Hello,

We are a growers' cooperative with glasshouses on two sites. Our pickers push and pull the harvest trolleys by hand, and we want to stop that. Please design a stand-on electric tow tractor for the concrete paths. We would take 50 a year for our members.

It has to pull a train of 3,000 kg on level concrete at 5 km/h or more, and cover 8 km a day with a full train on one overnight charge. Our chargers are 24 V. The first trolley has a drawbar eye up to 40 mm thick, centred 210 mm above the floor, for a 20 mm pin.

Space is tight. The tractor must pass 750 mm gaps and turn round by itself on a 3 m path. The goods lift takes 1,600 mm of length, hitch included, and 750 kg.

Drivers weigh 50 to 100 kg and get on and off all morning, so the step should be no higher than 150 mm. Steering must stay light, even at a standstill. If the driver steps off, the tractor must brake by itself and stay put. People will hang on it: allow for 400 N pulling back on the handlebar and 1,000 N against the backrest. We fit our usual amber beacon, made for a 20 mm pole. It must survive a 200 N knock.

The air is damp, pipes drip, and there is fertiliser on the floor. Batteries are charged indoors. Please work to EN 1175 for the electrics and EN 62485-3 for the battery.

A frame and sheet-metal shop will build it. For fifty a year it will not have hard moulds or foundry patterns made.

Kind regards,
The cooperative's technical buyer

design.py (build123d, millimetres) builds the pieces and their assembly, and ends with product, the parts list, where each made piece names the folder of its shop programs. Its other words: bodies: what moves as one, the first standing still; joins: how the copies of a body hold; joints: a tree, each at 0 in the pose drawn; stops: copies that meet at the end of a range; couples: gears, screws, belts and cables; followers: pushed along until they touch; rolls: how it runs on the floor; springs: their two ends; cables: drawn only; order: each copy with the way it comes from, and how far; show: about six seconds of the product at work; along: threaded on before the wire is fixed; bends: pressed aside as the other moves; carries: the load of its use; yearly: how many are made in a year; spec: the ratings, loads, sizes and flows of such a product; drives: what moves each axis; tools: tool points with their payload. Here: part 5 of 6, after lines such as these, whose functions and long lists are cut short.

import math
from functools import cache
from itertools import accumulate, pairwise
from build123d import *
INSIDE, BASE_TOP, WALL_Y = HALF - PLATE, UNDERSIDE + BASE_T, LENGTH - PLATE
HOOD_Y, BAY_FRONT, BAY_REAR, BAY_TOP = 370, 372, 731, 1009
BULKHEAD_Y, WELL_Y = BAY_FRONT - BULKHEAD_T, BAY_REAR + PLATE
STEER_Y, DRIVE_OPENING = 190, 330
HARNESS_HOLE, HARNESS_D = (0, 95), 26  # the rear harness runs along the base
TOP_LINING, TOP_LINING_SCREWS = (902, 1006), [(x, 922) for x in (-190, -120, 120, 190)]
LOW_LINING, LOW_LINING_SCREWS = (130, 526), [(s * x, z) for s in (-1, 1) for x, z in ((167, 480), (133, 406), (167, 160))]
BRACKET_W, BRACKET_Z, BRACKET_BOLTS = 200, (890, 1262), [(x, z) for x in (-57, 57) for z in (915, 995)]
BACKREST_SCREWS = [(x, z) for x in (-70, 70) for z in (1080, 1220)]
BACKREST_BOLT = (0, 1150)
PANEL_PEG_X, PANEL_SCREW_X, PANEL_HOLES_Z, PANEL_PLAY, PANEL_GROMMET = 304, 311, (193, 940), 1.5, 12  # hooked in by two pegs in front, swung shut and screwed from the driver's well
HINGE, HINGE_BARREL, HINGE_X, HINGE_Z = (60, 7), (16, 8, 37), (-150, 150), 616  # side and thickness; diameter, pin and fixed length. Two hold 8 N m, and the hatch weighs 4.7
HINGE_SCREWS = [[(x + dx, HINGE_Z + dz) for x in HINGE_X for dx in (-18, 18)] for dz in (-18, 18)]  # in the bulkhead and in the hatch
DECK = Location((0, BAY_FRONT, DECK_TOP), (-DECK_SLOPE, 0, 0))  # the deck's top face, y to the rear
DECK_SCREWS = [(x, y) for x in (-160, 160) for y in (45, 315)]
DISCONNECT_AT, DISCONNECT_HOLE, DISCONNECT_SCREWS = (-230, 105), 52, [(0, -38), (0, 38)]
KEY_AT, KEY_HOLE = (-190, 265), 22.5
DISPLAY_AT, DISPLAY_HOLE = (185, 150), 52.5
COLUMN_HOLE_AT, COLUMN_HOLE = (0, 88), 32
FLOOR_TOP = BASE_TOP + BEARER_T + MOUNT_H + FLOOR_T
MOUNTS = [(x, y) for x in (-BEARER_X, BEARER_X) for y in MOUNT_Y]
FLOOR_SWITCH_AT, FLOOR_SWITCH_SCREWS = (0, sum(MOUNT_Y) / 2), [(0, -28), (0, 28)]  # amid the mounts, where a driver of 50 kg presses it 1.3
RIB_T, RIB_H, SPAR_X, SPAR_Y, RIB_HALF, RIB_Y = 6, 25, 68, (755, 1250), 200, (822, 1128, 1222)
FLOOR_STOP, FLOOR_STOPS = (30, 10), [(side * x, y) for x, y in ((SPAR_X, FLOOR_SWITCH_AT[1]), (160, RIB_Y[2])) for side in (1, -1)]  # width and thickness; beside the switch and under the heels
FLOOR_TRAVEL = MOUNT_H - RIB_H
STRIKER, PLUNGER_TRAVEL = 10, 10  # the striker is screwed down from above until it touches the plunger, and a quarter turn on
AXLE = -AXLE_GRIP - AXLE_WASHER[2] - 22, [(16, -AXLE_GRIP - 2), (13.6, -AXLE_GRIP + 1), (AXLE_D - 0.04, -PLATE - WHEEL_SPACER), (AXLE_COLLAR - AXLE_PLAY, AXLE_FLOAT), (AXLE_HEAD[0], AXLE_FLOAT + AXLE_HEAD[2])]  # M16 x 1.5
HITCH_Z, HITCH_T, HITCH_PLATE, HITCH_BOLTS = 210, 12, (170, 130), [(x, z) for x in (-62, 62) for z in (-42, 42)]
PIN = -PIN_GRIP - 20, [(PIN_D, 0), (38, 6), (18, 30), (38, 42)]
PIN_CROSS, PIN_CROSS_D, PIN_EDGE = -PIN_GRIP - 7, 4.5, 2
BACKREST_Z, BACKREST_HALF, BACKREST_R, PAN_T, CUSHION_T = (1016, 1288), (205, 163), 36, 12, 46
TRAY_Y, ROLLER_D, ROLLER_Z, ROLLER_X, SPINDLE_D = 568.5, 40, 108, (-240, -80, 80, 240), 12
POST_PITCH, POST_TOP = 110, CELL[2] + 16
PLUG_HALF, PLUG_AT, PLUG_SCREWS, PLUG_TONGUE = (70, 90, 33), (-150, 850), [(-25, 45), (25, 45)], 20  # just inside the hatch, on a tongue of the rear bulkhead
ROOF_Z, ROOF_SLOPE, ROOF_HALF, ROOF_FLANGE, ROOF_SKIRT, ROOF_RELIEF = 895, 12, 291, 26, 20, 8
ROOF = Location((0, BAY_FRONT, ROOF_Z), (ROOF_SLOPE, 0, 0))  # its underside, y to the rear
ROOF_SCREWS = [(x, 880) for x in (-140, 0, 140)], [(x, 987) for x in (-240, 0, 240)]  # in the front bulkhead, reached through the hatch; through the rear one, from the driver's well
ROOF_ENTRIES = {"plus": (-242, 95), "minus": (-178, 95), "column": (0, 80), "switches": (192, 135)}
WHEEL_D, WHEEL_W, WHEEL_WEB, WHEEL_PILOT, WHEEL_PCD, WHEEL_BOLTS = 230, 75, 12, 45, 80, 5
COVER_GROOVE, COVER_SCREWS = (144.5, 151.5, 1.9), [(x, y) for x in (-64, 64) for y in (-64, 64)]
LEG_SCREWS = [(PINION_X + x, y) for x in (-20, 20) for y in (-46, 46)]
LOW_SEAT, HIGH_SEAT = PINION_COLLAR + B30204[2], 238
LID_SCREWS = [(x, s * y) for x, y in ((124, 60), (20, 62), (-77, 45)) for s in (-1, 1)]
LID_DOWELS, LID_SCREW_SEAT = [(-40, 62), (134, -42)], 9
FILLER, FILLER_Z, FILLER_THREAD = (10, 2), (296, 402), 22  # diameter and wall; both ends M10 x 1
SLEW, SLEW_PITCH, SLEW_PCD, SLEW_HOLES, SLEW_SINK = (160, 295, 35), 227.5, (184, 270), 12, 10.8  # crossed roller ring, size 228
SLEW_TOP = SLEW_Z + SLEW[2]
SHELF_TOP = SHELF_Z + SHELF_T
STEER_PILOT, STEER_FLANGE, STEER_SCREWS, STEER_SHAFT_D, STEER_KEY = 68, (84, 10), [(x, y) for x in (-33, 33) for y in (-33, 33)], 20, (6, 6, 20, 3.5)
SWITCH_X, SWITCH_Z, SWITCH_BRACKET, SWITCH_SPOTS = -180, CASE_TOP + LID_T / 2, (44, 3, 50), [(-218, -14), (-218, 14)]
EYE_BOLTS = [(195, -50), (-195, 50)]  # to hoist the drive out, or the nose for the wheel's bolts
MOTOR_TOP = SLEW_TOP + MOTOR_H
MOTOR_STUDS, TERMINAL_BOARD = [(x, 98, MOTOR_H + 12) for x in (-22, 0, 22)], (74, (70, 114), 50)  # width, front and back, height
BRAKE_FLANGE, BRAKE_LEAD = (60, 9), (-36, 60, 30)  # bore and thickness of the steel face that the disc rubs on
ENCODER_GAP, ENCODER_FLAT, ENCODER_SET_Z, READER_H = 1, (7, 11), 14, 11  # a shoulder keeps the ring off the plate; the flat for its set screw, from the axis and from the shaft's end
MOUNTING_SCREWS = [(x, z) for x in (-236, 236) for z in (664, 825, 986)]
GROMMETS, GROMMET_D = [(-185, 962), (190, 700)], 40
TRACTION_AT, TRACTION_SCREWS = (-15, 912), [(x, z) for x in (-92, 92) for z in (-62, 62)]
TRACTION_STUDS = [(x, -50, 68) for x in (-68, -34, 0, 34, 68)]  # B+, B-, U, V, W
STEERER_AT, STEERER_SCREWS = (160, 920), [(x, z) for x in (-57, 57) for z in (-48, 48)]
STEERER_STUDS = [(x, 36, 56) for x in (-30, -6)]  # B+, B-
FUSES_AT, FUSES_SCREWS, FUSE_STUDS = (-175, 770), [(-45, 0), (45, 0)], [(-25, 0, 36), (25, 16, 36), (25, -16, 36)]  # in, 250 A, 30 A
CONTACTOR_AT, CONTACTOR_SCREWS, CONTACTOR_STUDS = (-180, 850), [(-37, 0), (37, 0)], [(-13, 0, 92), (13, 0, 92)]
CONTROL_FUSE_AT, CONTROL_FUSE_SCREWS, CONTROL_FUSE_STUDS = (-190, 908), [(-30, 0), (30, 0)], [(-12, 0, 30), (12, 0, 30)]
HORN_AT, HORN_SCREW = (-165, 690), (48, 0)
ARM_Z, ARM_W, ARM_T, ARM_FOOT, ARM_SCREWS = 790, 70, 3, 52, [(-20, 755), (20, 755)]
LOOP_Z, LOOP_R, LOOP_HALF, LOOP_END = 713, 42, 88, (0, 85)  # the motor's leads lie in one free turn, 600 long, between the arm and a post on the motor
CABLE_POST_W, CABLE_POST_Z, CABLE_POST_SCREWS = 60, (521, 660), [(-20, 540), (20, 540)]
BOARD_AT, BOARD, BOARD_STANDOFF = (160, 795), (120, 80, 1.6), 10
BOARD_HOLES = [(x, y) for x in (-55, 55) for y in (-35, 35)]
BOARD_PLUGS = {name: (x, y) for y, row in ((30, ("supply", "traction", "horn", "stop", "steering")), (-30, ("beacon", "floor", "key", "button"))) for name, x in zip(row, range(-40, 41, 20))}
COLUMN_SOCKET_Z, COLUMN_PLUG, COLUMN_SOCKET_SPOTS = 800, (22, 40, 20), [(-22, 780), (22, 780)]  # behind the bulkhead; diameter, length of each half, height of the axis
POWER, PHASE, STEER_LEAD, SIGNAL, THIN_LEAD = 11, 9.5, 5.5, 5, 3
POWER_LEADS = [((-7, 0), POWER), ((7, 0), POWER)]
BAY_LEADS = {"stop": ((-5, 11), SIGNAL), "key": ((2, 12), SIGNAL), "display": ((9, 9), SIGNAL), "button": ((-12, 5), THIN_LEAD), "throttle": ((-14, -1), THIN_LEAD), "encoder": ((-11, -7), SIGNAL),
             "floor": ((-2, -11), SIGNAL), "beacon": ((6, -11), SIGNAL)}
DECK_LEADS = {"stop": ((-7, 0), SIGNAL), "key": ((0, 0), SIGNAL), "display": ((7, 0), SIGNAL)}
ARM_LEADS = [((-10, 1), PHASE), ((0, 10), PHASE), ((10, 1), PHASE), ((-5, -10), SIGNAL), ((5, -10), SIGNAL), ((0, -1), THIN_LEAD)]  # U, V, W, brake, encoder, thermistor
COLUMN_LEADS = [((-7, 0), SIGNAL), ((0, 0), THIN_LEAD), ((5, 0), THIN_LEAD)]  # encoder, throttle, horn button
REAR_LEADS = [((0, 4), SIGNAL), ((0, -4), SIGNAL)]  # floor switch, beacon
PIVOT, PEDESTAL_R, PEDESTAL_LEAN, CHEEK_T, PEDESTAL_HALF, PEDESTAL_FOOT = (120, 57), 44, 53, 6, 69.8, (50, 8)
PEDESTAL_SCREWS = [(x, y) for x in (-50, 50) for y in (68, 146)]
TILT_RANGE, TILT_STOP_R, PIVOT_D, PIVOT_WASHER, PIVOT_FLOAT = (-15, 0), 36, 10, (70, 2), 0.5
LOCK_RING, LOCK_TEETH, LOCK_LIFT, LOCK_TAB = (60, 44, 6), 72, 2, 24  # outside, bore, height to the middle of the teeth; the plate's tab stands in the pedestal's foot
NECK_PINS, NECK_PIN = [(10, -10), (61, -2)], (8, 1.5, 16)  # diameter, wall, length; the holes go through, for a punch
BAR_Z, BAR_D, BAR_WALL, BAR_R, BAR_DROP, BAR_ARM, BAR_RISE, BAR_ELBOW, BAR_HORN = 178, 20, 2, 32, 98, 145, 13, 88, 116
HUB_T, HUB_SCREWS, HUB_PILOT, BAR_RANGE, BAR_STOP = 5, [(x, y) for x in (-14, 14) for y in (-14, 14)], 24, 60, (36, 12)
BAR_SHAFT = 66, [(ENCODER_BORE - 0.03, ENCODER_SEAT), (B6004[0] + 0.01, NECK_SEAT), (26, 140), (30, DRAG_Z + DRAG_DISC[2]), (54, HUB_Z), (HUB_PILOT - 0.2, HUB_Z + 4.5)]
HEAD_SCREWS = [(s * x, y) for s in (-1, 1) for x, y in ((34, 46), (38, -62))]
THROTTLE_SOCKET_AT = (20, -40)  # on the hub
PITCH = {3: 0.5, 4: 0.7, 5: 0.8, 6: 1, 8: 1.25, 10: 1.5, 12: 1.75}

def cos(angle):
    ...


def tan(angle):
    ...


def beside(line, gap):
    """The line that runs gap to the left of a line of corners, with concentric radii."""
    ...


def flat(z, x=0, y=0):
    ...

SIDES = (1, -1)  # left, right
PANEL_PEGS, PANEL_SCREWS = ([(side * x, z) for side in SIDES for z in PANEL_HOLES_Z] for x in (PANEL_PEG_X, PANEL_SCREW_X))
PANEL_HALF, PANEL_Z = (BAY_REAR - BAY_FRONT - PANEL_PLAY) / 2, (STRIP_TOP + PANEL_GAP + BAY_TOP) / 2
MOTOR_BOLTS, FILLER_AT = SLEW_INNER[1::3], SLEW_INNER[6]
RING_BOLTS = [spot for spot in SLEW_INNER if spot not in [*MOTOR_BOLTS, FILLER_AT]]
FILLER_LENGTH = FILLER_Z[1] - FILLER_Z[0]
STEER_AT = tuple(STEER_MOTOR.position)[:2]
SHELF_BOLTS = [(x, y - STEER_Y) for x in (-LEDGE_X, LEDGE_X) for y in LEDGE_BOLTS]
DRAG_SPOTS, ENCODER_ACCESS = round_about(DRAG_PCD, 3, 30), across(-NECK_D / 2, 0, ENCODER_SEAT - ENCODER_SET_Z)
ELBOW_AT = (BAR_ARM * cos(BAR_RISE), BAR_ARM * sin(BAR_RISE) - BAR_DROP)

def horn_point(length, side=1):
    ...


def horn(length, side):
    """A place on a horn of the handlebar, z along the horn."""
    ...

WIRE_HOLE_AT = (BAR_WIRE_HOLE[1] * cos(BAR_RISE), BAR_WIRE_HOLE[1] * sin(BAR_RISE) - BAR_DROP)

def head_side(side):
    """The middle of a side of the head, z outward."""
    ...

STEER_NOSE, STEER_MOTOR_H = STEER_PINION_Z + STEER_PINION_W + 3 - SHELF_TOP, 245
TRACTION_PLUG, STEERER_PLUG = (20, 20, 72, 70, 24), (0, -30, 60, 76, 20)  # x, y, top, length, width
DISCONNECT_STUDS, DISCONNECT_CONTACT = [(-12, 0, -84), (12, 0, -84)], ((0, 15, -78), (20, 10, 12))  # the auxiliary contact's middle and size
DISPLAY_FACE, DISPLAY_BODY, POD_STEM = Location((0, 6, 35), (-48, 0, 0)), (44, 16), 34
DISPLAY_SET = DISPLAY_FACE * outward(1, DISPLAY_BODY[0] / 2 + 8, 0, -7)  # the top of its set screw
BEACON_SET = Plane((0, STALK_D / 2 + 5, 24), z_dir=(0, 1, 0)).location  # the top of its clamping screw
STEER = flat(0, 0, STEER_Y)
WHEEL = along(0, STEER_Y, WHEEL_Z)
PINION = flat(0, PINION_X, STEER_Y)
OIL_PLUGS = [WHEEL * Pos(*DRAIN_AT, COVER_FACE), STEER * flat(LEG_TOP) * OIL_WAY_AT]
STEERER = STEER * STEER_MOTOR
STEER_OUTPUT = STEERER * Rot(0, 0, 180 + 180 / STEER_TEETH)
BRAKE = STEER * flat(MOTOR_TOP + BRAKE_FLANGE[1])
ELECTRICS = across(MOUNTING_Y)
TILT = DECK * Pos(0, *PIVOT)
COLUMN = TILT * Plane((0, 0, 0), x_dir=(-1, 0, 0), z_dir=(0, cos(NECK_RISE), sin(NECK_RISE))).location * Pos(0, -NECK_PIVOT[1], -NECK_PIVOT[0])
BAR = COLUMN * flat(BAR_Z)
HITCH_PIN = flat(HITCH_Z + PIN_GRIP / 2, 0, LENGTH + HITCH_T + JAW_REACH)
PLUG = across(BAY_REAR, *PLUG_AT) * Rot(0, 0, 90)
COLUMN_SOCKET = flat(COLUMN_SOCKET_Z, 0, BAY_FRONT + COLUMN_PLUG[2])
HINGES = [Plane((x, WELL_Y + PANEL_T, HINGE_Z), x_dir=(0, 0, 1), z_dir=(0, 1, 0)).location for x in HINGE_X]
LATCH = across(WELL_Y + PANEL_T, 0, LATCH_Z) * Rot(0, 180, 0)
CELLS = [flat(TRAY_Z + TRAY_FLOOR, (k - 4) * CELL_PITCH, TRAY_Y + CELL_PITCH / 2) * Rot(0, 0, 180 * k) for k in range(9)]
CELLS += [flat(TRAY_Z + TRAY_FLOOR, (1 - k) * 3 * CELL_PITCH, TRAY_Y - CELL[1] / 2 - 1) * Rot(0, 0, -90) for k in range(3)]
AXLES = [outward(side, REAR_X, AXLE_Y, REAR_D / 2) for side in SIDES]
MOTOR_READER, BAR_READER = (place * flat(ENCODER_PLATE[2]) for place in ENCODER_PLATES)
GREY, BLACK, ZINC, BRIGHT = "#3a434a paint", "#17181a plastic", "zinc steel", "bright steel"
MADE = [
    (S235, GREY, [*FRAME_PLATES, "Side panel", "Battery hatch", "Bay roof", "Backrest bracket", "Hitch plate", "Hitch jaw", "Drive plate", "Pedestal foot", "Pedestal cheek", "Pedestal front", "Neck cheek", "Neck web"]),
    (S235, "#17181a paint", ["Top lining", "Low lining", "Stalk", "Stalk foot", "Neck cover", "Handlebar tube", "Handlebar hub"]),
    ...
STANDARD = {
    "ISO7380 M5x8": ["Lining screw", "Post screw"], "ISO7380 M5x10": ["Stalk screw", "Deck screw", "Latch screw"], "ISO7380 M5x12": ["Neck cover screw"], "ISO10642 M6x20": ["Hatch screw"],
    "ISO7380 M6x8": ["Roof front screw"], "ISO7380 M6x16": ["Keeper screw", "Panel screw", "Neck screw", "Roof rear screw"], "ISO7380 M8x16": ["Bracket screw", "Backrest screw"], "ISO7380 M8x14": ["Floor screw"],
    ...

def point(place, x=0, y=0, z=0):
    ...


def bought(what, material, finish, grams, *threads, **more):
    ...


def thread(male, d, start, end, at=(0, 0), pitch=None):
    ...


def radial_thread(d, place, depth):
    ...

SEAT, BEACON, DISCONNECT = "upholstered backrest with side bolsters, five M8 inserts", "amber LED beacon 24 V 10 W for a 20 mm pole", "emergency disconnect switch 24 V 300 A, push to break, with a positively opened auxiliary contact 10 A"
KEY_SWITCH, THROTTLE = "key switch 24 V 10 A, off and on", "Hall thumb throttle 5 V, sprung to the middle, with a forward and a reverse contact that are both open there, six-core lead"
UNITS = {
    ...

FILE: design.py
    "Latch cam": bought("flat cam 40 for a quarter-turn latch, 8 mm square", "mild steel", ZINC, 19),
    "Lock ring": bought("weld-on serrated locking ring 60 x 44, 72 teeth", "steel S355", "#3a434a paint", 60),
    "Hitch clip": bought("R-clip 4 mm, for 16 to 20 mm pin, DIN11024, zinc-plated", "spring steel", ZINC, 18, flexible=True),
    "Circlip": bought("shaft circlip DIN 471 20 x 1.2, groove 19 x 1.3", "spring steel", "blackened spring steel", 1.3, flexible=True),
    "Backrest pan": bought(SEAT, "plywood in vinyl", BLACK, 800, *(thread(False, 8, 0, PAN_T, at) for at in [*BACKREST_SCREWS, BACKREST_BOLT])),
    "Backrest cushion": bought(SEAT, "foam in vinyl", "#a51a26 plastic", 900),
    "Beacon base": bought(BEACON, "ABS with a zinc socket", BLACK, 330, radial_thread(4, BEACON_SET, 5)),
    "Beacon lens": bought(BEACON, "polycarbonate", "#f26a12 plastic", 120),
    "Disconnect body": bought(DISCONNECT, "glass-filled polyester and copper", BLACK, 480),
    "Disconnect knob": bought(DISCONNECT, "polyamide", "#d8161a plastic", 60),
    "Key switch": bought(KEY_SWITCH, "zinc die casting", "chrome", 70, thread(True, 22, 0, -22, pitch=1.5)),
    "Key": bought(KEY_SWITCH, "brass and plastic", BLACK, 12),
    **{f"{name} nut": bought("thin panel nut M22x1.5, hexagon 27, 5 thick, brass", "brass", "nickel", 11, thread(False, 22, 0, 5, pitch=1.5)) for name in ("Key switch", "Latch")},
    "Instrument pod": bought("slanted dashboard pod for a 44 mm instrument, M52 stem", "ABS", BLACK, 110, thread(True, 52, 0, -POD_STEM, pitch=2), radial_thread(4, DISPLAY_SET, 8)),
    "Display": bought("round charge and hour display 24 V 1 W, 44 mm", "polycarbonate", "#2b3438 plastic", 45),
    "Pod nut": bought("panel ring nut M52x2", "polyamide", BLACK, 12, thread(False, 52, 0, 10, pitch=2)),
    "Neck pin": bought("slotted spring pin ISO 8752 8 x 16, heavy duty, 42.76 kN", "spring steel", "oiled spring steel", 3.4),
    "Tilt knob": bought("star knob 50, M10 bush tapped through, DIN 6336", "pa6, glass-filled", "#f07d12 plastic", 42, thread(False, PIVOT_D, 0, 33)),
    "Horn button": bought("push button 16 mm, 24 V 2 A", "stainless steel", BLACK, 14, thread(True, 16, 0, -12, pitch=1)),
    "Horn button nut": bought("thin panel nut M16x1, hexagon 19, 3 thick, brass", "brass", "nickel", 3, thread(False, 16, 0, 3, pitch=1)),
    "Grip": bought("rubber handle grip for 20 mm tube", "rubber", "black rubber", 48),
    "Throttle stem": bought(THROTTLE, "aluminium", BLACK, 22),
    "Throttle rocker": bought(THROTTLE, "polyamide", "#f07d12 plastic", 40),
}
PIECES = {
    **{name: {"folder": name.lower().replace(" ", "_"), "material": material, "finish": finish} for material, finish, names in MADE for name in names},
    **{name: {"bought": standard} for standard, names in STANDARD.items() for name in names},
    **UNITS,
}
for name in ("Hood screw", "Neck cover screw", "Neck screw", "Lining screw", "Bracket screw", "Post screw", "Stalk screw", "Deck screw", "Floor screw", "Panel screw", "Hatch screw", "Roof front screw", "Roof rear screw"):
    PIECES[name]["finish"] = "stainless steel"
for name in ("Backrest screw", "Backrest bolt"):
    PIECES[name]["finish"] = "blackened steel"
PIECES["Filler tube"]["threads"] = [thread(True, FILLER[0], start, start + FILLER_THREAD, pitch=1) for start in (0, FILLER_LENGTH - FILLER_THREAD)]
PIECES["Pressure plate"]["threads"] = [thread(False, PIVOT_D, 0, CHEEK_T)]
PIECES["Rear axle"]["threads"] = [thread(True, 16, AXLE[0], AXLE[1][0][1], pitch=1.5)]


def one(*names):
    return [f"{name}-1" for name in names]


def every(name, count, first=1):
    """Copies by their number, or one for each of a list of spots."""
    return [f"{name}-{first + k}" for k in range(count if isinstance(count, int) else len(count))]


def way(place, x=0, y=0, z=1):
    return [round(value, 6) for value in (place * Pos(x, y, z)).position - place.position]


def joined(kind, name, *others):
    return [[name, other, kind] for other in others]


def put(copies, source=None, travel=60, **more):
    return {"put": copies if isinstance(copies, list) else [copies], **({"from": source, "travel": travel} if source else {}), **more}


def bearing(name, number=1):
    return [f"{name} bearing outer ring-{number}", f"{name} bearing inner ring-{number}"]


def hinge(name, on, moves, at, axis, **more):
    return {"name": name, "type": "hinge", "on": on, "moves": moves, "at": at, "axis": axis, **more}


def slide(name, at, axis, travel, **more):
    return {"name": name, "type": "slide", "on": "frame", "moves": name, "at": at, "axis": axis, "range": travel, **more}


LEFT, RIGHT, AHEAD, BEHIND, ABOVE, BELOW = [1, 0, 0], [-1, 0, 0], [0, -1, 0], [0, 1, 0], [0, 0, 1], [0, 0, -1]
OUT, IN = {1: LEFT, 2: RIGHT}, {1: RIGHT, 2: LEFT}  # of a pair, copy 1 is the left one
DECK_UP, DECK_DOWN, TO_DRIVER, TO_NOSE = way(DECK), way(DECK, z=-1), way(COLUMN), way(COLUMN, z=-1)
HORNS = {1: BAR * horn(BAR_HORN, 1), 2: BAR * horn(BAR_HORN, -1)}

BODIES = {
    "frame": one("Base plate"),

    "drive unit": one("Gearbox leg", "Shaft seal", "Far shim", "Near bearing outer ring", "Far bearing outer ring", "Gearbox cover", "Cover seal", "Bearing cartridge", "Gear case", "Breather", "Gearbox lid", "Stop lug",
                      "Ring gear", "Slewing inner ring", "Traction stator", "Motor seal", "Brake flange", "Brake body", "Encoder plate", "Motor encoder reader", "Filler tube", "Filler nut", "Cable post")
    + one("Pinion head bearing outer ring", "Pinion tail bearing outer ring", "Cartridge seal", "Collar seal") + ["Arm grommet-2"] + every("Cable post screw", CABLE_POST_SCREWS)
    + every("Cover screw", COVER_SCREWS) + every("Plug washer", OIL_PLUGS) + every("Oil plug", OIL_PLUGS) + every("Cartridge shim", 2) + every("Leg screw", LEG_SCREWS) + every("Lid dowel", LID_DOWELS)
    + every("Lid screw", LID_SCREWS) + every("Stop lug screw", 2) + every("Inner ring screw", RING_BOLTS) + every("Motor screw", MOTOR_BOLTS) + every("Brake screw", 3) + every("Encoder plate screw", 3) + every("Reader screw", 2),
    "drive wheel": one("Wheel shaft", "Near shim", "Near bearing inner ring", "Far bearing inner ring", "Crown key", "Crown wheel", "Shaft washer", "Shaft bolt", "Drive wheel", "Drive tyre") + every("Wheel bolt", WHEEL_BOLTS),
    "bevel pinion": one("Bevel pinion", "Pinion head bearing inner ring", "Pinion spacer", "Preload shim", "Pinion tail bearing inner ring", "Spur key", "Spur wheel", "Pinion nut"),
    "rotor": one("Traction rotor", "Motor key", "Motor pinion", "Motor pinion washer", "Motor pinion screw", "Brake key", "Brake disc", "Motor encoder ring", "Encoder set screw"),
    "steering pinion": one("Steering output", "Steering key", "Steering pinion", "Steering pinion washer", "Steering pinion screw"),
    **{f"{side} wheel": [f"Rear wheel-{k}", f"Rear tyre-{k}", *every("Wheel bearing outer ring", 2, 2 * k - 1)] for k, side in ((1, "left"), (2, "right"))},
    "column": one("Neck", "Neck web", "Neck cover", "Bearing spacer", "Stop pin", "Handlebar encoder reader") + ["Encoder plate-2"] + every("Neck cheek", 2) + one("Tilt stop screw") + every("Neck screw", 4)
    + every("Neck cover screw", 3) + every("Handlebar bearing outer ring", 2) + every("Encoder plate screw", 3, 4) + every("Reader screw", 2, 3)
    + one("Lock ring", "Drag disc") + every("Drag spring", DRAG_SPOTS) + every("Neck shim", 2) + every("Neck pin", 4),
    "tilt knob": one("Tilt knob"),
    "tilt lock": one("Pivot bolt", "Pivot nut", "Pressure plate") + ["Lock ring-2"],
    "handlebar": one("Handlebar shaft", "Friction ring", "Circlip", "Handlebar encoder ring", "Handlebar hub", "Handlebar tube", "Handlebar grommet", "Head front", "Head rear", "Horn button", "Horn button nut", "Grip cap", "Throttle stem")
    + ["Encoder set screw-2"] + every("Handlebar bearing inner ring", 2) + every("Hub screw", HUB_SCREWS) + every("Head insert", HEAD_SCREWS) + every("Head screw", HEAD_SCREWS) + every("Grip", 2)
    + one("Throttle socket", "Throttle plug") + every("Head plate", 2),
    "throttle": one("Throttle rocker"),
    "floor": one("Floor plate", "Floor striker") + every("Floor spar", SIDES) + every("Floor rib", RIB_Y) + every("Floor screw", MOUNTS) + every("Floor mount top", MOUNTS),
    "floor plunger": one("Floor plunger"),
    "disconnect": one("Disconnect knob"),
    "key": one("Key"),
    "hatch": one("Battery hatch", "Latch body", "Latch nut") + every("Hinge moving leaf", HINGES) + every("Hatch screw", HINGE_SCREWS[1], 5) + every("Hatch nut", HINGE_SCREWS[1]),
    "latch": one("Latch wing", "Latch cam", "Latch screw"),
    "hitch pin": one("Hitch pin"),
    "hitch clip": one("Hitch clip"),
}

JOINS = [
    # screws in the drive unit and the column go in with threadlocker, which also seals those that reach the oil
    *joined("weld", "Base plate-1", *one("Skirt", "Front bulkhead", "Rear bulkhead", "Rear wall", "Inner wall"), *every("Floor stop", FLOOR_STOPS),
            *(copy for name in ("Gusset", "Battery rail", "Side rail", "Floor bearer", "Outer cheek", "Inner cheek", "Wheel arch") for copy in every(name, 2))),
    *joined("weld", "Skirt-1", *one("Rub strip", "Front bulkhead", "Rear bulkhead"), *every("Gusset", 2)),
    *joined("weld", "Front bulkhead-1", "Deck plate-1", "Gutter-1", *every("Ledge", 2), *every("Hood lug", 4), *every("Battery bridge", 2)),
    *joined("weld", "Rear bulkhead-1", "Deck plate-1", *every("Side rail", 2), *every("Battery bridge", 2)),
    *joined("weld", "Wall cap-1", "Rear wall-1", "Inner wall-1"),
    *joined("weld", "Inner wall-1", "Stalk guide-1"),
    *[join for k in (1, 2) for join in (
        *joined("weld", f"Gusset-{k}", f"Ledge-{k}"),
        *joined("weld", f"Wheel arch-{k}", f"Outer cheek-{k}", f"Inner cheek-{k}", f"Side rail-{k}"),
        *joined("weld", f"Post front-{k}", f"Outer cheek-{k}", f"Post side-{k}", "Wall cap-1"),
        *joined("weld", f"Post side-{k}", f"Inner cheek-{k}", "Inner wall-1"),
        *joined("weld", "Rear wall-1", f"Outer cheek-{k}", f"Inner cheek-{k}", f"Post side-{k}"),
        *joined("weld", f"Pedestal cheek-{k}", "Pedestal foot-1", "Pedestal front-1"),
        *joined("weld", "Hitch plate-1", f"Hitch jaw-{k}"),
        *joined("weld", f"Floor spar-{k}", "Floor plate-1", *every("Floor rib", RIB_Y)),
        *joined("weld", "Neck web-1", f"Neck cheek-{k}"),
        *joined("press", f"Rear wheel-{k}", *every("Wheel bearing outer ring", 2, 2 * k - 1)),
        *joined("press", f"Side panel-{k}", *every("Panel nut", 2, 2 * k - 1), *every("Panel nut", 2, 2 * k + 3)),  # clinched
        *joined("glue", f"Side panel-{k}", f"Roof seal-{k}"),
        *joined("press", "Gear case-1", f"Lid dowel-{k}"),
        *joined("press", f"Neck cheek-{k}", *every("Neck pin", NECK_PINS, 2 * k - 1)),
        *joined("press", "Handlebar tube-1", f"Grip-{k}"))],
    *joined("weld", "Floor plate-1", *every("Floor rib", RIB_Y)),  # in stitches, so that the plate stays flat
    *joined("weld", "Stalk foot-1", "Stalk-1"),
    *joined("glue", "Stalk-1", "Beacon spigot-1"),
    *joined("press", "Bay roof-1", *every("Roof nut", ROOF_SCREWS[1])),  # clinched
    *joined("weld", "Neck cheek-2", "Lock ring-1"),
    *joined("weld", "Pressure plate-1", "Lock ring-2"),
    *joined("press", "Stalk-1", "Stalk grommet-1"),
    *joined("weld", "Handlebar hub-1", "Handlebar tube-1"),
    *joined("glue", "Gear case-1", "Gearbox leg-1", "Gearbox lid-1"),  # anaerobic flange sealant, which keeps the oil in and parts once the screws are out
    *joined("press", "Gearbox leg-1", "Shaft seal-1", "Near bearing outer ring-1"),
    *joined("press", "Wheel shaft-1", "Near bearing inner ring-1", "Far bearing inner ring-1"),
    *joined("press", "Bearing cartridge-1", *one("Pinion head bearing outer ring", "Pinion tail bearing outer ring")),
    *joined("press", "Bevel pinion-1", *one("Spur wheel", "Pinion head bearing inner ring", "Pinion tail bearing inner ring")),
    *joined("press", "Handlebar shaft-1", *every("Handlebar bearing inner ring", 2)),
    *joined("press", "Neck-1", "Stop pin-1", *every("Neck pin", 4)),
    *joined("press", "Handlebar tube-1", "Handlebar grommet-1"),  # its lips hold it as well
    *joined("press", "Cable post-1", "Arm grommet-2"),
    *joined("glue", "Handlebar tube-1", "Grip cap-1", "Throttle stem-1"),
    *joined("glue", "Head rear-1", *every("Head plate", 2)),
    *joined("glue", "Handlebar hub-1", "Throttle socket-1"),
    *joined("press", "Head front-1", *every("Head insert", HEAD_SCREWS)),  # knurled and melted in
    *[[cell, "Battery tray-1", "rests"] for cell in every("Battery cell", CELLS)],  # packers wedge them sideways
]

KNOB_TURN = 360 * LOCK_LIFT / PITCH[PIVOT_D]
JOINTS = [
    hinge("steering", "frame", "drive unit", point(STEER), ABOVE, range=[-90, 90]),  # the lug meets the gussets just past either end
    hinge("drive", "drive unit", "drive wheel", point(WHEEL), LEFT),
    hinge("bevel pinion", "drive unit", "bevel pinion", point(PINION, z=HIGH_SEAT), ABOVE),
    hinge("rotor", "drive unit", "rotor", point(STEER, z=SLEW_TOP), ABOVE),
    hinge("steering pinion", "frame", "steering pinion", point(STEERER, z=SHELF_TOP), ABOVE),
    hinge("left wheel", "frame", "left wheel", point(AXLES[0]), LEFT),
    hinge("right wheel", "frame", "right wheel", point(AXLES[1]), LEFT),
    slide("tilt lock", point(TILT), LEFT, [0, LOCK_LIFT], after={"tilt knob": KNOB_TURN}, holds_by=["Tilt knob-1", "Knob washer-1"]),
    {**hinge("tilt knob", "tilt lock", "tilt knob", point(TILT), RIGHT, range=[0, 14 * KNOB_TURN]), "type": "screw", "pitch": PITCH[PIVOT_D], "comes_out": True},
    hinge("tilt", "frame", "column", point(TILT), LEFT, range=list(TILT_RANGE), after={"tilt knob": KNOB_TURN, "tilt lock": LOCK_LIFT}, holds_by=["Lock ring-1", "Lock ring-2"]),
    hinge("handlebar", "column", "handlebar", point(BAR), TO_DRIVER, range=[-BAR_RANGE, BAR_RANGE], holds_by=["Drag disc-1", "Handlebar shaft-1"]),
    hinge("throttle", "handlebar", "throttle", point(HORNS[1]), way(HORNS[1]), range=[-25, 25], holds_by=["Throttle rocker-1", "Throttle stem-1"]),  # its own spring returns it
    hinge("key", "frame", "key", point(DECK, *KEY_AT), DECK_UP, range=[-45, 0], holds_by=["Key-1", "Key switch-1"]),
    hinge("hatch", "frame", "hatch", point(HINGES[0], z=HINGE_BARREL[0] / 2), RIGHT, range=[0, 180], after={"latch": 90}, holds_by=["Hinge moving leaf-1", "Hinge fixed leaf-1"]),
    hinge("latch", "hatch", "latch", point(LATCH), BEHIND, range=[0, 90], holds_by=["Latch wing-1", "Latch body-1"]),
    slide("disconnect", point(DECK, *DISCONNECT_AT), DECK_UP, [-8, 0], holds_by=["Disconnect knob-1", "Disconnect body-1"]),
    slide("floor", [*MOUNTS[0], FLOOR_TOP], ABOVE, [-FLOOR_TRAVEL, 0], holds_by=["Floor mount top-1", "Floor mount-1"]),  # it floats on four rubbers; when it tips, the side rails catch it
    slide("floor plunger", [*FLOOR_SWITCH_AT, FLOOR_TOP - STRIKER], ABOVE, [-PLUNGER_TRAVEL, 0]),
    slide("hitch pin", point(HITCH_PIN), ABOVE, [0, 1 - PIN[0]], loose=True, after={"hitch clip": -60}),  # it hangs by its collar, and is loose only once the clip is drawn
    slide("hitch clip", point(HITCH_PIN, z=PIN_CROSS), LEFT, [-60, 0], loose=True),  # it springs over the pin and is pulled off by hand
]

FRAME_STEPS = [
    put("Base plate-1"), put("Skirt-1", AHEAD, 200), put("Rub strip-1", AHEAD, 200), put(every("Gusset", 2), ABOVE, 300), put("Front bulkhead-1", ABOVE, 300), put(every("Battery rail", 2), ABOVE, 100),
    put(every("Ledge", 2), path=[[0, -10, 0], [0, 0, 60]]), put(every("Hood lug", 4) + one("Gutter"), AHEAD), put(every("Battery bridge", 2), BEHIND), put("Rear bulkhead-1", ABOVE, 700), put("Deck plate-1", ABOVE, 100),
    put(every("Floor bearer", 2), path=[[0, 10, 0], [0, 0, 60]]), put(every("Side rail", 2) + every("Floor stop", FLOOR_STOPS), ABOVE),
    put(every("Inner cheek", 2), ABOVE), put(every("Wheel arch", 2), ABOVE, 240), *(put(f"Outer cheek-{k}", OUT[k]) for k in OUT), put("Inner wall-1", ABOVE, 240), put(every("Post side", 2), BEHIND, 120),
    put(every("Post front", 2), AHEAD), put("Stalk guide-1", BEHIND), put("Rear wall-1", BEHIND), put("Wall cap-1", ABOVE),
]
GEARBOX_STEPS = [  # a taper bearing's outer ring is pressed into its seat first; here it goes in with the inner ring
    {"group": "pinion shaft", "steps": [
        put("Bevel pinion-1"), put(bearing("Pinion head"), ABOVE, 110), put("Pinion spacer-1", ABOVE, 100), put("Preload shim-1", ABOVE), put("Bearing cartridge-1", ABOVE, 110), put(bearing("Pinion tail"), ABOVE),
        put("Spur key-1", LEFT, 20), put("Cartridge shim-1", BELOW, 90), put("Cartridge seal-1", BELOW, 90), put("Collar seal-1", ABOVE)]},
    {"group": "bearing cover", "steps": [put("Gearbox cover-1"), put("Cover seal-1", RIGHT, 20), put("Far shim-1", RIGHT, 30)]},
    put("Gearbox leg-1"), put("Shaft seal-1", RIGHT, 20), put(bearing("Near"), LEFT, 90), put("Wheel shaft-1", RIGHT, 130), put("Near shim-1", LEFT, 90), put("Crown key-1", BEHIND, 15), put("@pinion shaft", ABOVE, 100), put("Crown wheel-1", LEFT, 80),
    put(bearing("Far"), LEFT, 30), put("Shaft washer-1", LEFT, 10), put("Shaft bolt-1", LEFT, 30), put("@bearing cover", LEFT, 50), put(every("Cover screw", COVER_SCREWS), LEFT, 30),
    put("Plug washer-1", LEFT, 10), put("Oil plug-1", LEFT, 20), put("Cartridge shim-2", ABOVE), put("Gear case-1", ABOVE), put("Plug washer-2", RIGHT, 10), put("Oil plug-2", RIGHT, 20),
    put(every("Leg screw", LEG_SCREWS), ABOVE, 80),
    put("Spur wheel-1", ABOVE), put("Pinion nut-1", ABOVE, 20), put(every("Lid dowel", LID_DOWELS), ABOVE, 20), put("Gearbox lid-1", ABOVE, 20), put(every("Lid screw", LID_SCREWS), ABOVE, 50),
    put("Stop lug-1", BELOW, 20), put(every("Stop lug screw", 2), BELOW, 30), put(one("Drive wheel", "Drive tyre"), RIGHT, 80), put(every("Wheel bolt", WHEEL_BOLTS), RIGHT, 60), put("Ring gear-1", ABOVE, 20),
]
DRIVE_STEPS = [
    {"group": "drive plate", "steps": [
        put("Drive plate-1"), put(one("Slewing outer ring", "Slewing inner ring"), BELOW, 20), put(every("Outer ring screw", SLEW_HOLES), BELOW, 50)]},
    {"group": "centre switch", "steps": [put("Switch bracket-1"), put("Centre switch-1", RIGHT, 40), put("Centre switch nut-1", LEFT, 30), put("Centre switch nut-2", RIGHT, 50)]},
    {"group": "traction motor", "steps": [
        put(one("Traction stator", "Traction rotor")), put("Motor seal-1", BELOW, 60), put("Motor key-1", LEFT, 20), put("Motor pinion-1", BELOW, 30), put("Motor pinion washer-1", BELOW, 10), put("Motor pinion screw-1", BELOW, 20),
        put("Brake key-1", LEFT, 20), put(one("Brake flange", "Brake body", "Brake disc"), ABOVE, 90), put(every("Brake screw", 3), ABOVE, 70), put("Encoder plate-1", ABOVE, 30), put(every("Encoder plate screw", 3), ABOVE, 20),
        put(one("Motor encoder ring", "Motor encoder reader"), ABOVE, 30), put(every("Reader screw", 2), ABOVE, 20), put("Encoder set screw-1", RIGHT, 10),
        put("Cable post-1", BEHIND), put(every("Cable post screw", CABLE_POST_SCREWS), BEHIND, 20), put("Arm grommet-2", ABOVE, 20)]},
    {"group": "steering motor", "steps": [
        put(one("Steering motor", "Steering output")), put("Steering key-1", way(STEER_OUTPUT, 1, 0, 0), 20), put("Steering pinion-1", BELOW, 30), put("Steering pinion washer-1", BELOW, 10), put("Steering pinion screw-1", BELOW, 30)]},
    *GEARBOX_STEPS, put("@drive plate", ABOVE, 80), put(every("Inner ring screw", RING_BOLTS), ABOVE, 90), put("@traction motor", ABOVE, 150), put(every("Motor screw", MOTOR_BOLTS), ABOVE, 100),
    put("Filler tube-1", ABOVE, 120), put("Filler nut-1", ABOVE, 30), put("Breather-1", ABOVE, 160), put(every("Eye bolt", EYE_BOLTS), ABOVE, 30), put("@steering motor", ABOVE, 100), put(every("Steering motor screw", STEER_SCREWS), ABOVE, 30),
    put("@centre switch", RIGHT, 140), put(every("Switch bracket screw", 2), BELOW, 20),
]
ELECTRICS_STEPS = [
    put("Mounting plate-1"), put(one("Traction controller", "Steering controller", "Fuse block", "Control fuse", "Contactor", "Horn", "Cable arm"), AHEAD, 20),
    put(every("Controller screw", 8) + every("Switchgear screw", 6) + one("Horn screw") + every("Cable arm screw", 2), AHEAD, 20), put("Arm grommet-1", ABOVE, 20),
    put(every("Standoff", BOARD_HOLES), AHEAD, 20), put("Interface board-1", AHEAD, 20), put(every("Board screw", BOARD_HOLES), AHEAD, 20),
]
COLUMN_STEPS = [
    {"group": "neck", "steps": [
        put("Neck-1"), put("Stop pin-1", TO_DRIVER, 20), put(bearing("Handlebar", 2), TO_NOSE, 150), put(every("Drag spring", DRAG_SPOTS), TO_DRIVER, 20),
        # The shaft is pressed into the upper bearing while a tube in the empty seat backs its inner ring; the lower bearing is then pressed on by its inner ring, with the shaft's flange on the anvil
        {"group": "handlebar shaft", "steps": [put("Handlebar shaft-1"), put("Drag disc-1", TO_NOSE, 100), put("Friction ring-1", TO_NOSE, 90)]}, put("@handlebar shaft", TO_DRIVER, 90),
        put("Bearing spacer-1", TO_NOSE, 140), put(bearing("Handlebar", 1), TO_NOSE, 110), put("Circlip-1", TO_NOSE, 100),
        put("Encoder plate-2", TO_NOSE, 100), put(every("Encoder plate screw", 3, 4), TO_NOSE, 110), put(one("Handlebar encoder ring", "Handlebar encoder reader"), TO_NOSE, 100), put(every("Reader screw", 2, 3), TO_NOSE, 100),
        put("Encoder set screw-2", way(COLUMN, 0, -1, 0), 70)]},
    {"group": "handlebar", "steps": [
        put("Handlebar hub-1"), put("Handlebar tube-1", way(BAR, 0, -1, 0), 20), *(put(f"Grip-{k}", way(HORNS[k]), 90) for k in HORNS), put("Grip cap-1", way(HORNS[2]), 30), put(one("Throttle stem", "Throttle rocker"), way(HORNS[1]), 30),
        put(one("Handlebar grommet", "Throttle socket", "Throttle plug"), TO_DRIVER, 10), {"group": "front shell", "steps": [put("Head front-1"), put(every("Head insert", HEAD_SCREWS), TO_DRIVER, 20)]}, put("@front shell", TO_NOSE, 40)]},
    {"group": "rear shell", "steps": [put("Head rear-1"), put("Horn button-1", TO_DRIVER, 30), put("Horn button nut-1", TO_NOSE, 30), *(put(f"Head plate-{k}", way(BAR * head_side(side)), 10) for k, side in enumerate(SIDES, 1))]},
    put("Neck web-1"), put("Neck cheek-1", LEFT, 20), put("Neck cheek-2", RIGHT, 20), put("Lock ring-1", LEFT, 20), put("@neck", TO_DRIVER, 90), put(every("Neck shim", 2), way(COLUMN, 0, 1, 0), 40),
    *(put(every(name, 2, 2 * k - 1), OUT[k], 20) for name in ("Neck screw", "Neck pin") for k in OUT),
    put("Neck cover-1", TO_NOSE, 70), put(every("Neck cover screw", 3), TO_NOSE, 20), put("@handlebar", TO_DRIVER, 50), put(every("Hub screw", HUB_SCREWS), TO_DRIVER, 20),
    put("@rear shell", TO_DRIVER, 40), put(every("Head screw", HEAD_SCREWS), TO_DRIVER, 40),
]
HATCH_STEPS = [
    put("Battery hatch-1"), put(every("Hinge fixed leaf", HINGES) + every("Hinge moving leaf", HINGES), BEHIND, 20), put(every("Hatch screw", HINGE_SCREWS[1], 5), BEHIND, 30), put(every("Hatch nut", HINGE_SCREWS[1]), AHEAD, 20),
    put(one("Latch body", "Latch wing"), BEHIND, 20), put("Latch nut-1", AHEAD, 20),
]


def panel_steps(k):
    """The pegs go into the panel on the bench; it is hooked in slightly open, and swung shut."""
    side, front, rear, swing = SIDES[k - 1], 2 * k - 1, 2 * k + 3, 5.5
    turn = {"at": [side * (PANEL_PEG_X + 2), BAY_FRONT + PANEL_PLAY, PANEL_Z], "axis": ABOVE, "angle": -side * swing}
    return [{"group": f"side panel {k}", "steps": [put(f"Side panel-{k}"), put(every("Panel nut", 2, front), BEHIND, 10), put(every("Panel nut", 2, rear), AHEAD, 10), put(every("Panel screw", 2, front), BEHIND, 20),
                                                   put(f"Roof seal-{k}", IN[k])]},
            put(f"@side panel {k}", turn=turn, path=[way(Rot(0, 0, -side * swing), 0, 12, 0), [side * 60, 0, 0]])]


def wheel_steps(k):
    inner, outer = 2 * k - 1, 2 * k
    return [{"group": f"rear wheel {k}", "steps": [put([f"Rear wheel-{k}", f"Rear tyre-{k}"]), put(bearing("Wheel", inner), IN[k], 20), put(f"Hub spacer-{k}", OUT[k], 80), put(bearing("Wheel", outer), OUT[k], 20)]},
            put(f"@rear wheel {k}", BELOW, 200), put(f"Wheel spacer-{k}", BELOW, 130), put(f"Rear axle-{k}", OUT[k], 150), put(f"Axle washer-{k}", IN[k], 30), put(f"Axle nut-{k}", IN[k], 24)]


ORDER = [
    *FRAME_STEPS, put(one("Power grommet", "Signal grommet", "Rear grommet") + every("Panel grommet", PANEL_PEGS), BEHIND, 15),
    put("Rail grommet-1", BEHIND, 20), put(["Rail grommet-2", "Wall grommet-1"], AHEAD, 20),
    {"group": "drive", "steps": DRIVE_STEPS}, put("@drive", ABOVE, 400), put(every("Drive plate screw", SHELF_BOLTS), ABOVE, 40), *wheel_steps(1), *wheel_steps(2),
    {"group": "hitch", "steps": [put("Hitch plate-1"), put(every("Hitch jaw", 2), BEHIND, 20)]}, put("@hitch", BEHIND, 20), put(every("Hitch bolt", HITCH_BOLTS), BEHIND, 50), put(every("Hitch nut", HITCH_BOLTS), path=[[0, -350, 0], [450, 0, 0]]),
    put("Hitch pin-1", ABOVE, 100), put("Hitch clip-1", RIGHT, 60),
    put(every("Floor mount", MOUNTS) + every("Floor mount top", MOUNTS), ABOVE, 30), put(one("Floor switch", "Floor plunger"), ABOVE, 20),
    put(every("Floor switch screw", 2), ABOVE, 20), {"group": "floor", "steps": [put("Floor plate-1"), put(every("Floor rib", RIB_Y), BELOW), put(every("Floor spar", SIDES), BELOW)]},
    put("@floor", ABOVE, 1000), put(every("Floor screw", MOUNTS) + one("Floor striker"), ABOVE, 20),
    put("Backrest bracket-1", ABOVE, 130), put(every("Bracket screw", BRACKET_BOLTS), BEHIND, 20), put(one("Backrest pan", "Backrest cushion"), AHEAD, 20),
    put(every("Backrest screw", BACKREST_SCREWS) + one("Backrest washer"), BEHIND, 20), put("Backrest bolt-1", BEHIND, 30), put("Post screw-1", AHEAD, 20),
    {"group": "stalk", "steps": [put("Stalk foot-1"), put("Stalk-1", ABOVE, 140), put("Stalk grommet-1", BELOW, 20), put("Beacon spigot-1", ABOVE, 40)]},
    put("@stalk", ABOVE, 140), put(every("Stalk screw", 2), ABOVE, 20), put(one("Beacon base", "Beacon lens"), ABOVE), put("Beacon screw-1", BEHIND, 10),
    put(one("Top lining", "Low lining"), AHEAD, 250), put(every("Lining screw", TOP_LINING_SCREWS + LOW_LINING_SCREWS), AHEAD, 250),
    {"group": "electrics", "steps": ELECTRICS_STEPS}, put("@electrics", path=[[0, -34, 0], [0, 0, 30], [0, -370, 0]]), put(every("Mounting screw", MOUNTING_SCREWS), AHEAD, 20),
    put("Deck grommet-1", DECK_UP, 15), put("Deck-1", ABOVE, 80), put(every("Pedestal spacer", PEDESTAL_SCREWS), DECK_UP, 10),
    put(every("Deck screw", DECK_SCREWS), DECK_UP, 20), put(one("Disconnect body", "Disconnect knob"), DECK_UP, 100), put(every("Disconnect screw", 2), DECK_UP, 20),
    put(one("Key switch", "Key"), DECK_UP), put("Key switch nut-1", DECK_DOWN, 50),
    {"group": "pedestal", "steps": [put("Pedestal foot-1"), put("Pedestal front-1", DECK_UP, 20), *(put(f"Pedestal cheek-{k}", OUT[k], 20) for k in OUT)]}, put("@pedestal", DECK_UP, 20),
    put(every("Pedestal screw", PEDESTAL_SCREWS), path=[way(DECK, z=-120), [450, 0, 0]]),
    {"group": "pressure plate", "steps": [put("Pressure plate-1"), put("Lock ring-2", RIGHT, 20)]}, put("@pressure plate", path=[way(DECK, z=PEDESTAL_FOOT[1] - 0.5), way(DECK, 0, 90, 0)]),
    {"group": "column", "steps": COLUMN_STEPS}, put("@column", TO_DRIVER, 120, aside={copy: [LOCK_LIFT, 0, 0] for copy in ("Pressure plate-1", "Lock ring-2")}), put("Friction washer-1", way(DECK, 0, 1, 0), 90),
    put("Pivot nut-1", way(DECK, 0, 1, 0), 60), put("Pivot washer-1", LEFT, 10), put("Pivot bolt-1", LEFT, 190), put("Knob washer-1", RIGHT, 40), put("Tilt knob-1", RIGHT, 40),
    put("Tilt stop screw-1", LEFT, 20), put("Instrument pod-1", DECK_UP, 50), put("Pod nut-1", DECK_DOWN, 40), put("Display-1", way(DECK * DISPLAY_FACE), 20), put("Display screw-1", LEFT, 12),
    {"group": "bay roof", "steps": [put("Bay roof-1"), put(every("Roof nut", ROOF_SCREWS[1]), AHEAD, 10), put(every("Roof power grommet", 2) + one("Roof column grommet", "Roof switch grommet"), way(ROOF), 10)]},
    put("@bay roof", LEFT, 640), put(every("Roof rear screw", ROOF_SCREWS[1]), BEHIND, 20), put(every("Roof front screw", ROOF_SCREWS[0]), BEHIND, 420),
    put(every("Battery roller", ROLLER_X), ABOVE), put("Battery socket-1", AHEAD, 20), put(every("Socket screw", 2), AHEAD, 50),
    put("Column socket-1", BEHIND, 20), put(every("Column socket screw", COLUMN_SOCKET_SPOTS), BEHIND, 420), put("Column plug-1", ABOVE, 20),
    {"group": "battery", "steps": [put("Battery tray-1"), *(put(every("Battery cell", CELLS)[k::2], ABOVE, 460) for k in (0, 1))]}, put("@battery", LEFT, 660), put("Battery plug-1", LEFT, 30),
    *(step for k in OUT for step in (put(f"Battery keeper-{k}", OUT[k], 20), put(every("Keeper screw", 2, 2 * k - 1), OUT[k], 20))),
    {"group": "hatch", "steps": HATCH_STEPS}, put(every("Hinge packer", HINGES), BEHIND, 20), put("@hatch", BEHIND, 40), put(every("Hatch screw", HINGE_SCREWS[0]), BEHIND, 30),
    *(put(copy, path=[[0, -20, 0], [0, 0, -150], [400, 0, 0]]) for copy in one("Latch cam", "Latch screw")), *panel_steps(1), *panel_steps(2), put(every("Panel screw", PANEL_SCREWS, 5), BEHIND, 20), put("Hood-1", AHEAD, 380),
    *(put([f"{name}-{3 - k}", f"{name}-{5 - k}"], OUT[k], 30) for name in ("Hood washer", "Hood screw") for k in OUT),
]


def run(d, *corners, body="frame", bend=3.6):
    """Stations along a line of corners, each rounded to bend x d; a fourth figure gives a corner its own radius."""
    points = [Vector(*corner[:3]) for corner in corners]
    ways = [(b - a).normalized() for a, b in pairwise(points)]
    stations = [(points[0], ways[0])]
    for corner, at, before, after in zip(corners[1:], points[1:], ways, ways[1:]):
        reach = (corner[3] if len(corner) > 3 else bend * d) * tan(before.get_angle(after) / 2)
        stations += [(at - before * reach, before), (at + after * reach, after)]
    stations.append((points[-1], ways[-1]))
    return [[body, [round(v, 2) for v in at], [round(v, 4) for v in heading]] for at, heading in stations]


def cable(d, colour, *corners, then=()):
    return {"d": d, "finish": f"{colour} rubber", "through": [*run(d, *corners), *then]}


def terminal(at, spot):
    return point(ELECTRICS, at[0] + spot[0], at[1] + spot[1], spot[2])


def off(terminal_at, y):
    """The corner straight out from a terminal of the mounting plate."""
    return terminal_at[0], y, terminal_at[2]


def board_pin(name, shift=0):
    x, z = BOARD_PLUGS[name]
    return terminal(BOARD_AT, (x + shift, z, BOARD_STANDOFF + BOARD[2]))


def socket_pin(at, plug, shift):
    return terminal(at, (plug[0] + shift, plug[1], plug[2]))


def cell_post(cell, sign):
    return point(CELLS[cell], 0, -sign * POST_PITCH / 2, POST_TOP)


def cell_link(cell):
    plus, minus = (Vector(*cell_post(*end)) - (0, 0, 7) for end in ((cell, 1), (cell + 1, -1)))
    reach = (minus - plus).normalized() * 12
    return cable(POWER, "black", tuple(plus + reach), tuple(minus - reach))


def to_drive(colour, start, lead, *ends):
    """From the controller through the arm's grommet, round the loop, through the post's grommet and on to the motor. The free loop takes the steering's twist; it is drawn turning with the motor."""
    (x, y), d = lead
    turn = [(0, 0), (-LOOP_HALF, 0, LOOP_R), (-LOOP_HALF, -LOOP_HALF, LOOP_R), (LOOP_HALF, -LOOP_HALF, LOOP_R), (LOOP_HALF, LOOP_END[1], LOOP_R), LOOP_END]
    first, *middle, last = [(a, STEER_Y + b, LOOP_Z - x, *r) for a, b, *r in beside(turn, -y)]
    loop = run(d, (x, first[1], ARM_Z), (x, *first[1:], LOOP_R + x), *middle, (x, *last[1:], LOOP_R - x), *((*point(STEER, *end[:3]), *end[3:]) for end in ends), body="drive unit")
    return cable(d, colour, start, off(start, 265), (x, STEER_Y + y, start[2]), (x, STEER_Y + y, ARM_Z - 6), then=loop[2:])


def down_to(lead, end):
    """From the post's grommet in a flat S down to a terminal."""
    (x, y), d = lead
    return [(LOOP_END[0] + x, LOOP_END[1] + y, CABLE_POST_Z[1] - 20), (*end[:2], end[2] + 15), end]


def to_bay(name, start, out, *corners):
    """From the mounting plate through the left grommet, and on along the bulkhead."""
    (dx, dz), d = BAY_LEADS[name]
    x, z = GROMMETS[1][0] + dx, GROMMETS[1][1] + dz
    return cable(d, "grey", start, off(start, out), (x, out, z), (x, LANE_Y, z), *corners)


def to_rear(name, start, out, level, *corners):
    """Down the bulkhead to a level, along the base through rails and rear bulkhead, and on under the floor."""
    return to_bay(name, start, out, (GROMMETS[1][0] + BAY_LEADS[name][0][0], LANE_Y, level), (LANE_X, LANE_Y, level), (LANE_X, WELL_Y + 12, level), *corners)


def through_roof(entry, below, above, x=0):
    """The corners under and over an entry of the bay's roof."""
    return [point(ROOF * Pos(*ROOF_ENTRIES[entry]), x, 0, z) for z in (-below, above)]


def to_deck(name, start, out, above, *corners):
    """Up the bay and through its roof to a switch or the display."""
    (x, _), _ = DECK_LEADS[name]
    return to_bay(name, start, out, (ROOF_ENTRIES["switches"][0] + x, LANE_Y, 800), *through_roof("switches", 40, above, x), *corners)


def to_column(name, start, out, lead, *then):
    """To the column's socket, and from its plug through the roof, the deck and the pedestal, past the tilt pivot, into the neck."""
    (x, _), d = lead
    low, high = (point(COLUMN_SOCKET, x, 0, side * COLUMN_PLUG[1]) for side in (-1, 1))
    return [to_bay(name, start, out, (*low[:2], GROMMETS[1][1] + BAY_LEADS[name][0][1]), low),
            cable(d, "grey", high, (*high[:2], high[2] + 18), *through_roof("column", 30, 30, x), point(DECK, x, COLUMN_HOLE_AT[1], -60), point(DECK, x, COLUMN_HOLE_AT[1], 15), then=[["column", point(COLUMN, -x, -34, -10), TO_DRIVER], *then])]


def in_head(*corners):
    return run(THIN_LEAD, *[(*point(BAR, *corner[:3]), *corner[3:]) for corner in corners], body="handlebar")


def up_shaft(x, *corners):
    """Up the hollow handlebar shaft and on inside the head."""
    return in_head((x, 0, BAR_SHAFT[0] - BAR_Z - 4), (x, 0, HEAD_WIRE_Z), *corners)


HEAD_WIRE_Z = 13
B_PLUS, B_MINUS, *PHASES = (terminal(TRACTION_AT, stud) for stud in TRACTION_STUDS)
STEER_PLUS, STEER_MINUS = (terminal(STEERER_AT, stud) for stud in STEERER_STUDS)
FUSE_IN, FUSE_MAIN, FUSE_STEER = (terminal(FUSES_AT, stud) for stud in FUSE_STUDS)
LINE_IN, LINE_OUT = (terminal(CONTACTOR_AT, stud) for stud in CONTACTOR_STUDS)
BREAK_IN, BREAK_OUT = (point(DECK * Pos(*DISCONNECT_AT), *stud) for stud in DISCONNECT_STUDS)
CONTROL_IN, CONTROL_OUT = (terminal(CONTROL_FUSE_AT, stud) for stud in CONTROL_FUSE_STUDS)
PLUG_PLUS, PLUG_MINUS, SOCKET_PLUS, SOCKET_MINUS = (point(PLUG, x, side * PLUG_HALF[1], PLUG_HALF[2] / 2) for side in (-1, 1) for x in (17, -17))
PLUS_POST, MINUS_POST = cell_post(len(CELLS) - 1, 1), cell_post(0, -1)
TRACTION_PINS, STEERER_PINS = [socket_pin(TRACTION_AT, TRACTION_PLUG, x) for x in range(-30, 31, 10)], [socket_pin(STEERER_AT, STEERER_PLUG, x) for x in range(-30, 31, 10)]
(POWER_X, POWER_Z), LANE_Y, (LANE_X, LANE_Z) = GROMMETS[0], BAY_FRONT + 20, HARNESS_HOLE
(PLUS_X, MINUS_X), (FLOOR_Z, BEACON_LEAD_Z) = (POWER_X + x for (x, _), _ in POWER_LEADS), (LANE_Z + z for (_, z), _ in REAR_LEADS)
COIL, HORN_TAG = terminal(CONTACTOR_AT, (30, 0, 45)), terminal(HORN_AT, (35, 0, 25))
(COUPLER_X, COUPLER_Y), SWITCH_LEAD_Z, UNDER_RIBS = THROTTLE_SOCKET_AT, BASE_TOP + 19, BASE_TOP + 12
THROTTLE_PIN = terminal(TRACTION_AT, (TRACTION_PLUG[0] + 15, TRACTION_PLUG[1] + 8, TRACTION_PLUG[2]))  # in the socket's second row
STOP_TAG = point(DECK * Pos(*DISCONNECT_AT) * Pos(DISCONNECT_CONTACT[0]), DISCONNECT_CONTACT[1][0] / 2)

# Supply rails
#   24 V, 280 A peak: battery, 350 A plug, 300 A disconnect (the stop button: it cuts every drive), 300 A line contactor, fuse block
#   24 V, 250 A fuse: traction controller. 24 V, 30 A fuse: steering controller
#   24 V, 5 A: the control fuse, ahead of the contactor; through the disconnect's auxiliary contact and the key switch, in series, it becomes the key line
#   key line, 4.3 A at most: horn, beacon, both controllers' key inputs, and through the traction controller the contactor's coil and the brake's, which have no other supply
#   5 V, 0.1 A: the traction controller's own, which it monitors; feeds the throttle and the motor's encoder
# Loads and inputs
#   traction motor: traction controller, three phase leads; its brake, encoder and thermistor, the contactor's coil and the display: the same controller's socket, a cable each
#   steering motor and its encoder, centre switch, handlebar encoder: steering controller, a cable each
#   between the controllers one cable: CAN, and the steering controller's safety contact, which lies in the coil's circuit
#   throttle: traction controller, one six-core cable: 5 V, signal and 0 V of the Hall sensor; common, forward and reverse of the contacts
#   stop contact, horn button, key switch, floor switch, horn, beacon and each controller: interface board, no two plugs alike
# Sequence
#   key on: the controllers charge their capacitors from the key line and test themselves; only then the contactor closes, and the wheel turns to the cam's edge to find straight ahead
#   floor switch open for half a second: the motor brakes to a standstill, then the brake closes; the steering stays live and the contactor closed
#   the motor drives only while one direction contact is closed and the Hall signal, 0.5 to 4.5 V, lies on the same side of 2.5; let go, the rocker opens the contact and the motor brakes, whatever the signal says
#   a fault in either controller, a signal out of range or at odds with the contacts, or a contact already closed at key on: the contactor opens and the brake closes
#   stop button or key off: the key line is cut, and with it both coils, whatever the motor feeds back and without any software; the contactor opens and the spring brake closes
#   the traction controller holds the top speed to 5.5 km/h, and to 5 with the wheel turned more than 25 degrees
#   above 5 km/h, which it reads over CAN, the steering controller turns at half speed; asked for more than 25 degrees, it has the motor slowed and waits there until the tractor is down to 5 km/h
#   to charge, the hatch folds down and the battery's plug comes out to the charger, so that the tractor can't drive away
CABLES = [
    *(cell_link(cell) for cell in range(len(CELLS) - 1)),
    cable(POWER, "red", PLUS_POST, (*PLUS_POST[:2], 625), (50, 560, 625), (50, *PLUG_PLUS[1:]), PLUG_PLUS),
    cable(POWER, "black", MINUS_POST, (*MINUS_POST[:2], 610), (10, MINUS_POST[1], 610), (10, *PLUG_MINUS[1:]), PLUG_MINUS),
    cable(POWER, "red", SOCKET_PLUS, (-285, *SOCKET_PLUS[1:]), (-285, 600, SOCKET_PLUS[2]), *through_roof("plus", 50, 25), BREAK_IN),
    cable(POWER, "red", point(DECK * Pos(*DISCONNECT_AT), DISCONNECT_STUDS[1][0], -7, -79), (BREAK_OUT[0], 440, 979), (PLUS_X, 400, POWER_Z), (PLUS_X, 215, POWER_Z), off(LINE_IN, 215), LINE_IN),
    cable(POWER, "black", SOCKET_MINUS, (-285, *SOCKET_MINUS[1:]), (-285, 600, SOCKET_MINUS[2]), *through_roof("minus", 80, (POWER_Z - point(ROOF, *ROOF_ENTRIES["minus"])[2]) / cos(ROOF_SLOPE)),
          (MINUS_X, 235, POWER_Z), off(B_MINUS, 235), B_MINUS),
    cable(POWER, "red", LINE_OUT, off(LINE_OUT, 222), off(FUSE_IN, 222), FUSE_IN),
    cable(POWER, "red", FUSE_MAIN, off(FUSE_MAIN, 245), off(B_PLUS, 245), B_PLUS),
    *(to_drive("orange", start, lead, *down_to(lead, point(flat(SLEW_TOP), *stud))) for start, lead, stud in zip(PHASES, ARM_LEADS, MOTOR_STUDS)),
    to_drive("grey", TRACTION_PINS[1], ARM_LEADS[3], *down_to(ARM_LEADS[3], point(flat(BRAKE.position.Z), *BRAKE_LEAD))),
    to_drive("grey", TRACTION_PINS[3], ARM_LEADS[4], (5, 75, MOTOR_READER.position.Z + 7), (29, 40, MOTOR_READER.position.Z + 7), (29, 17.5, MOTOR_READER.position.Z + 7)),
    to_drive("grey", TRACTION_PINS[2], ARM_LEADS[5], (0, 84, MOTOR_TOP)),
    cable(STEER_LEAD, "red", FUSE_STEER, off(FUSE_STEER, 290), (85, 290, FUSE_STEER[2]), (85, 276, STEER_PLUS[2]), off(STEER_PLUS, 276), STEER_PLUS),
    cable(STEER_LEAD, "black", (B_MINUS[0], B_MINUS[1] + 4, B_MINUS[2] + 8), (B_MINUS[0], B_MINUS[1] + 4, 995), (STEER_MINUS[0], STEER_MINUS[1] + 3, 995), (STEER_MINUS[0], STEER_MINUS[1] + 3, STEER_MINUS[2] + 6)),
    cable(9, "black", STEERER_PINS[1], off(STEERER_PINS[1], 245), (STEER_AT[0], 245, 725), point(STEERER, z=675), point(STEERER, z=SHELF_TOP + STEER_MOTOR_H)),
    cable(4, "grey", (SWITCH_X - 45, STEER_Y, SWITCH_Z), (-300, STEER_Y, SWITCH_Z), (-300, STEER_Y, 410), (-225, 350, 410), (-225, 350, 640), (95, 350, 640), (95, 300, 740), (STEERER_PINS[2][0] + 8, 268, 800), off(STEERER_PINS[2], 268), STEERER_PINS[2]),
    cable(SIGNAL, "violet", TRACTION_PINS[6], off(TRACTION_PINS[6], 262), off(STEERER_PINS[0], 262), STEERER_PINS[0]),
    cable(SIGNAL, "grey", TRACTION_PINS[0], off(TRACTION_PINS[0], 262), (-125, 262, 905), (-125, *COIL[1:]), COIL),
    cable(STEER_LEAD, "red", (LINE_IN[0], LINE_IN[1] + 5, LINE_IN[2] + 8), (CONTROL_IN[0], LINE_IN[1] + 5, CONTROL_IN[2]), CONTROL_IN),
    cable(THIN_LEAD, "red", CONTROL_OUT, off(CONTROL_OUT, 300), (-138, 300, 895), (-138, 300, 812), off(board_pin("supply", -2), 306), board_pin("supply", -2)),
    cable(THIN_LEAD, "black", STEER_MINUS, off(STEER_MINUS, 288), (116, 288, 900), off(board_pin("supply", 2), 288), board_pin("supply", 2)),
    cable(SIGNAL, "grey", board_pin("horn"), off(board_pin("horn"), 318), (135, 318, 797), (80, 325, 797), (70, 335, 675), (-80, HORN_TAG[1], HORN_TAG[2]), HORN_TAG),
    cable(THIN_LEAD, "grey", board_pin("steering"), off(board_pin("steering"), 272), off(STEERER_PINS[6], 272), STEERER_PINS[6]),
    cable(SIGNAL, "grey", board_pin("traction"), off(board_pin("traction"), 290), (110, 245, 850), off(TRACTION_PINS[5], 245), TRACTION_PINS[5]),
    to_deck("display", TRACTION_PINS[4], 225, 25, point(DECK, *DISPLAY_AT, -POD_STEM - 25), point(DECK, *DISPLAY_AT, 17)),
    to_deck("key", board_pin("key"), 312, 35, point(ROOF, ROOF_ENTRIES["switches"][0], 250, 20), point(DECK, *KEY_AT, -74), point(DECK, *KEY_AT, -52)),
    to_deck("stop", board_pin("stop"), 284, 56, (STOP_TAG[0] + 60, *STOP_TAG[1:]), STOP_TAG),
    *to_column("encoder", STEERER_PINS[4], 205, COLUMN_LEADS[0], ["column", point(BAR_READER, 30, 0, READER_H), TO_DRIVER]),
    *to_column("throttle", THROTTLE_PIN, 214, COLUMN_LEADS[1], *up_shaft(2, (COUPLER_X, COUPLER_Y + 26, HEAD_WIRE_Z), (COUPLER_X, COUPLER_Y + 15, HEAD_WIRE_Z))),
    {"d": THIN_LEAD, "finish": "grey rubber", "through": in_head((COUPLER_X, COUPLER_Y - 15, HEAD_WIRE_Z), (COUPLER_X, COUPLER_Y - 22, HEAD_WIRE_Z), (*WIRE_HOLE_AT, 22, 3.1 * THIN_LEAD), (*WIRE_HOLE_AT, 0, 3.1 * THIN_LEAD),
                                                                (*ELBOW_AT, 0, BAR_R), (*horn_point(BAR_HORN - 20), 0))},
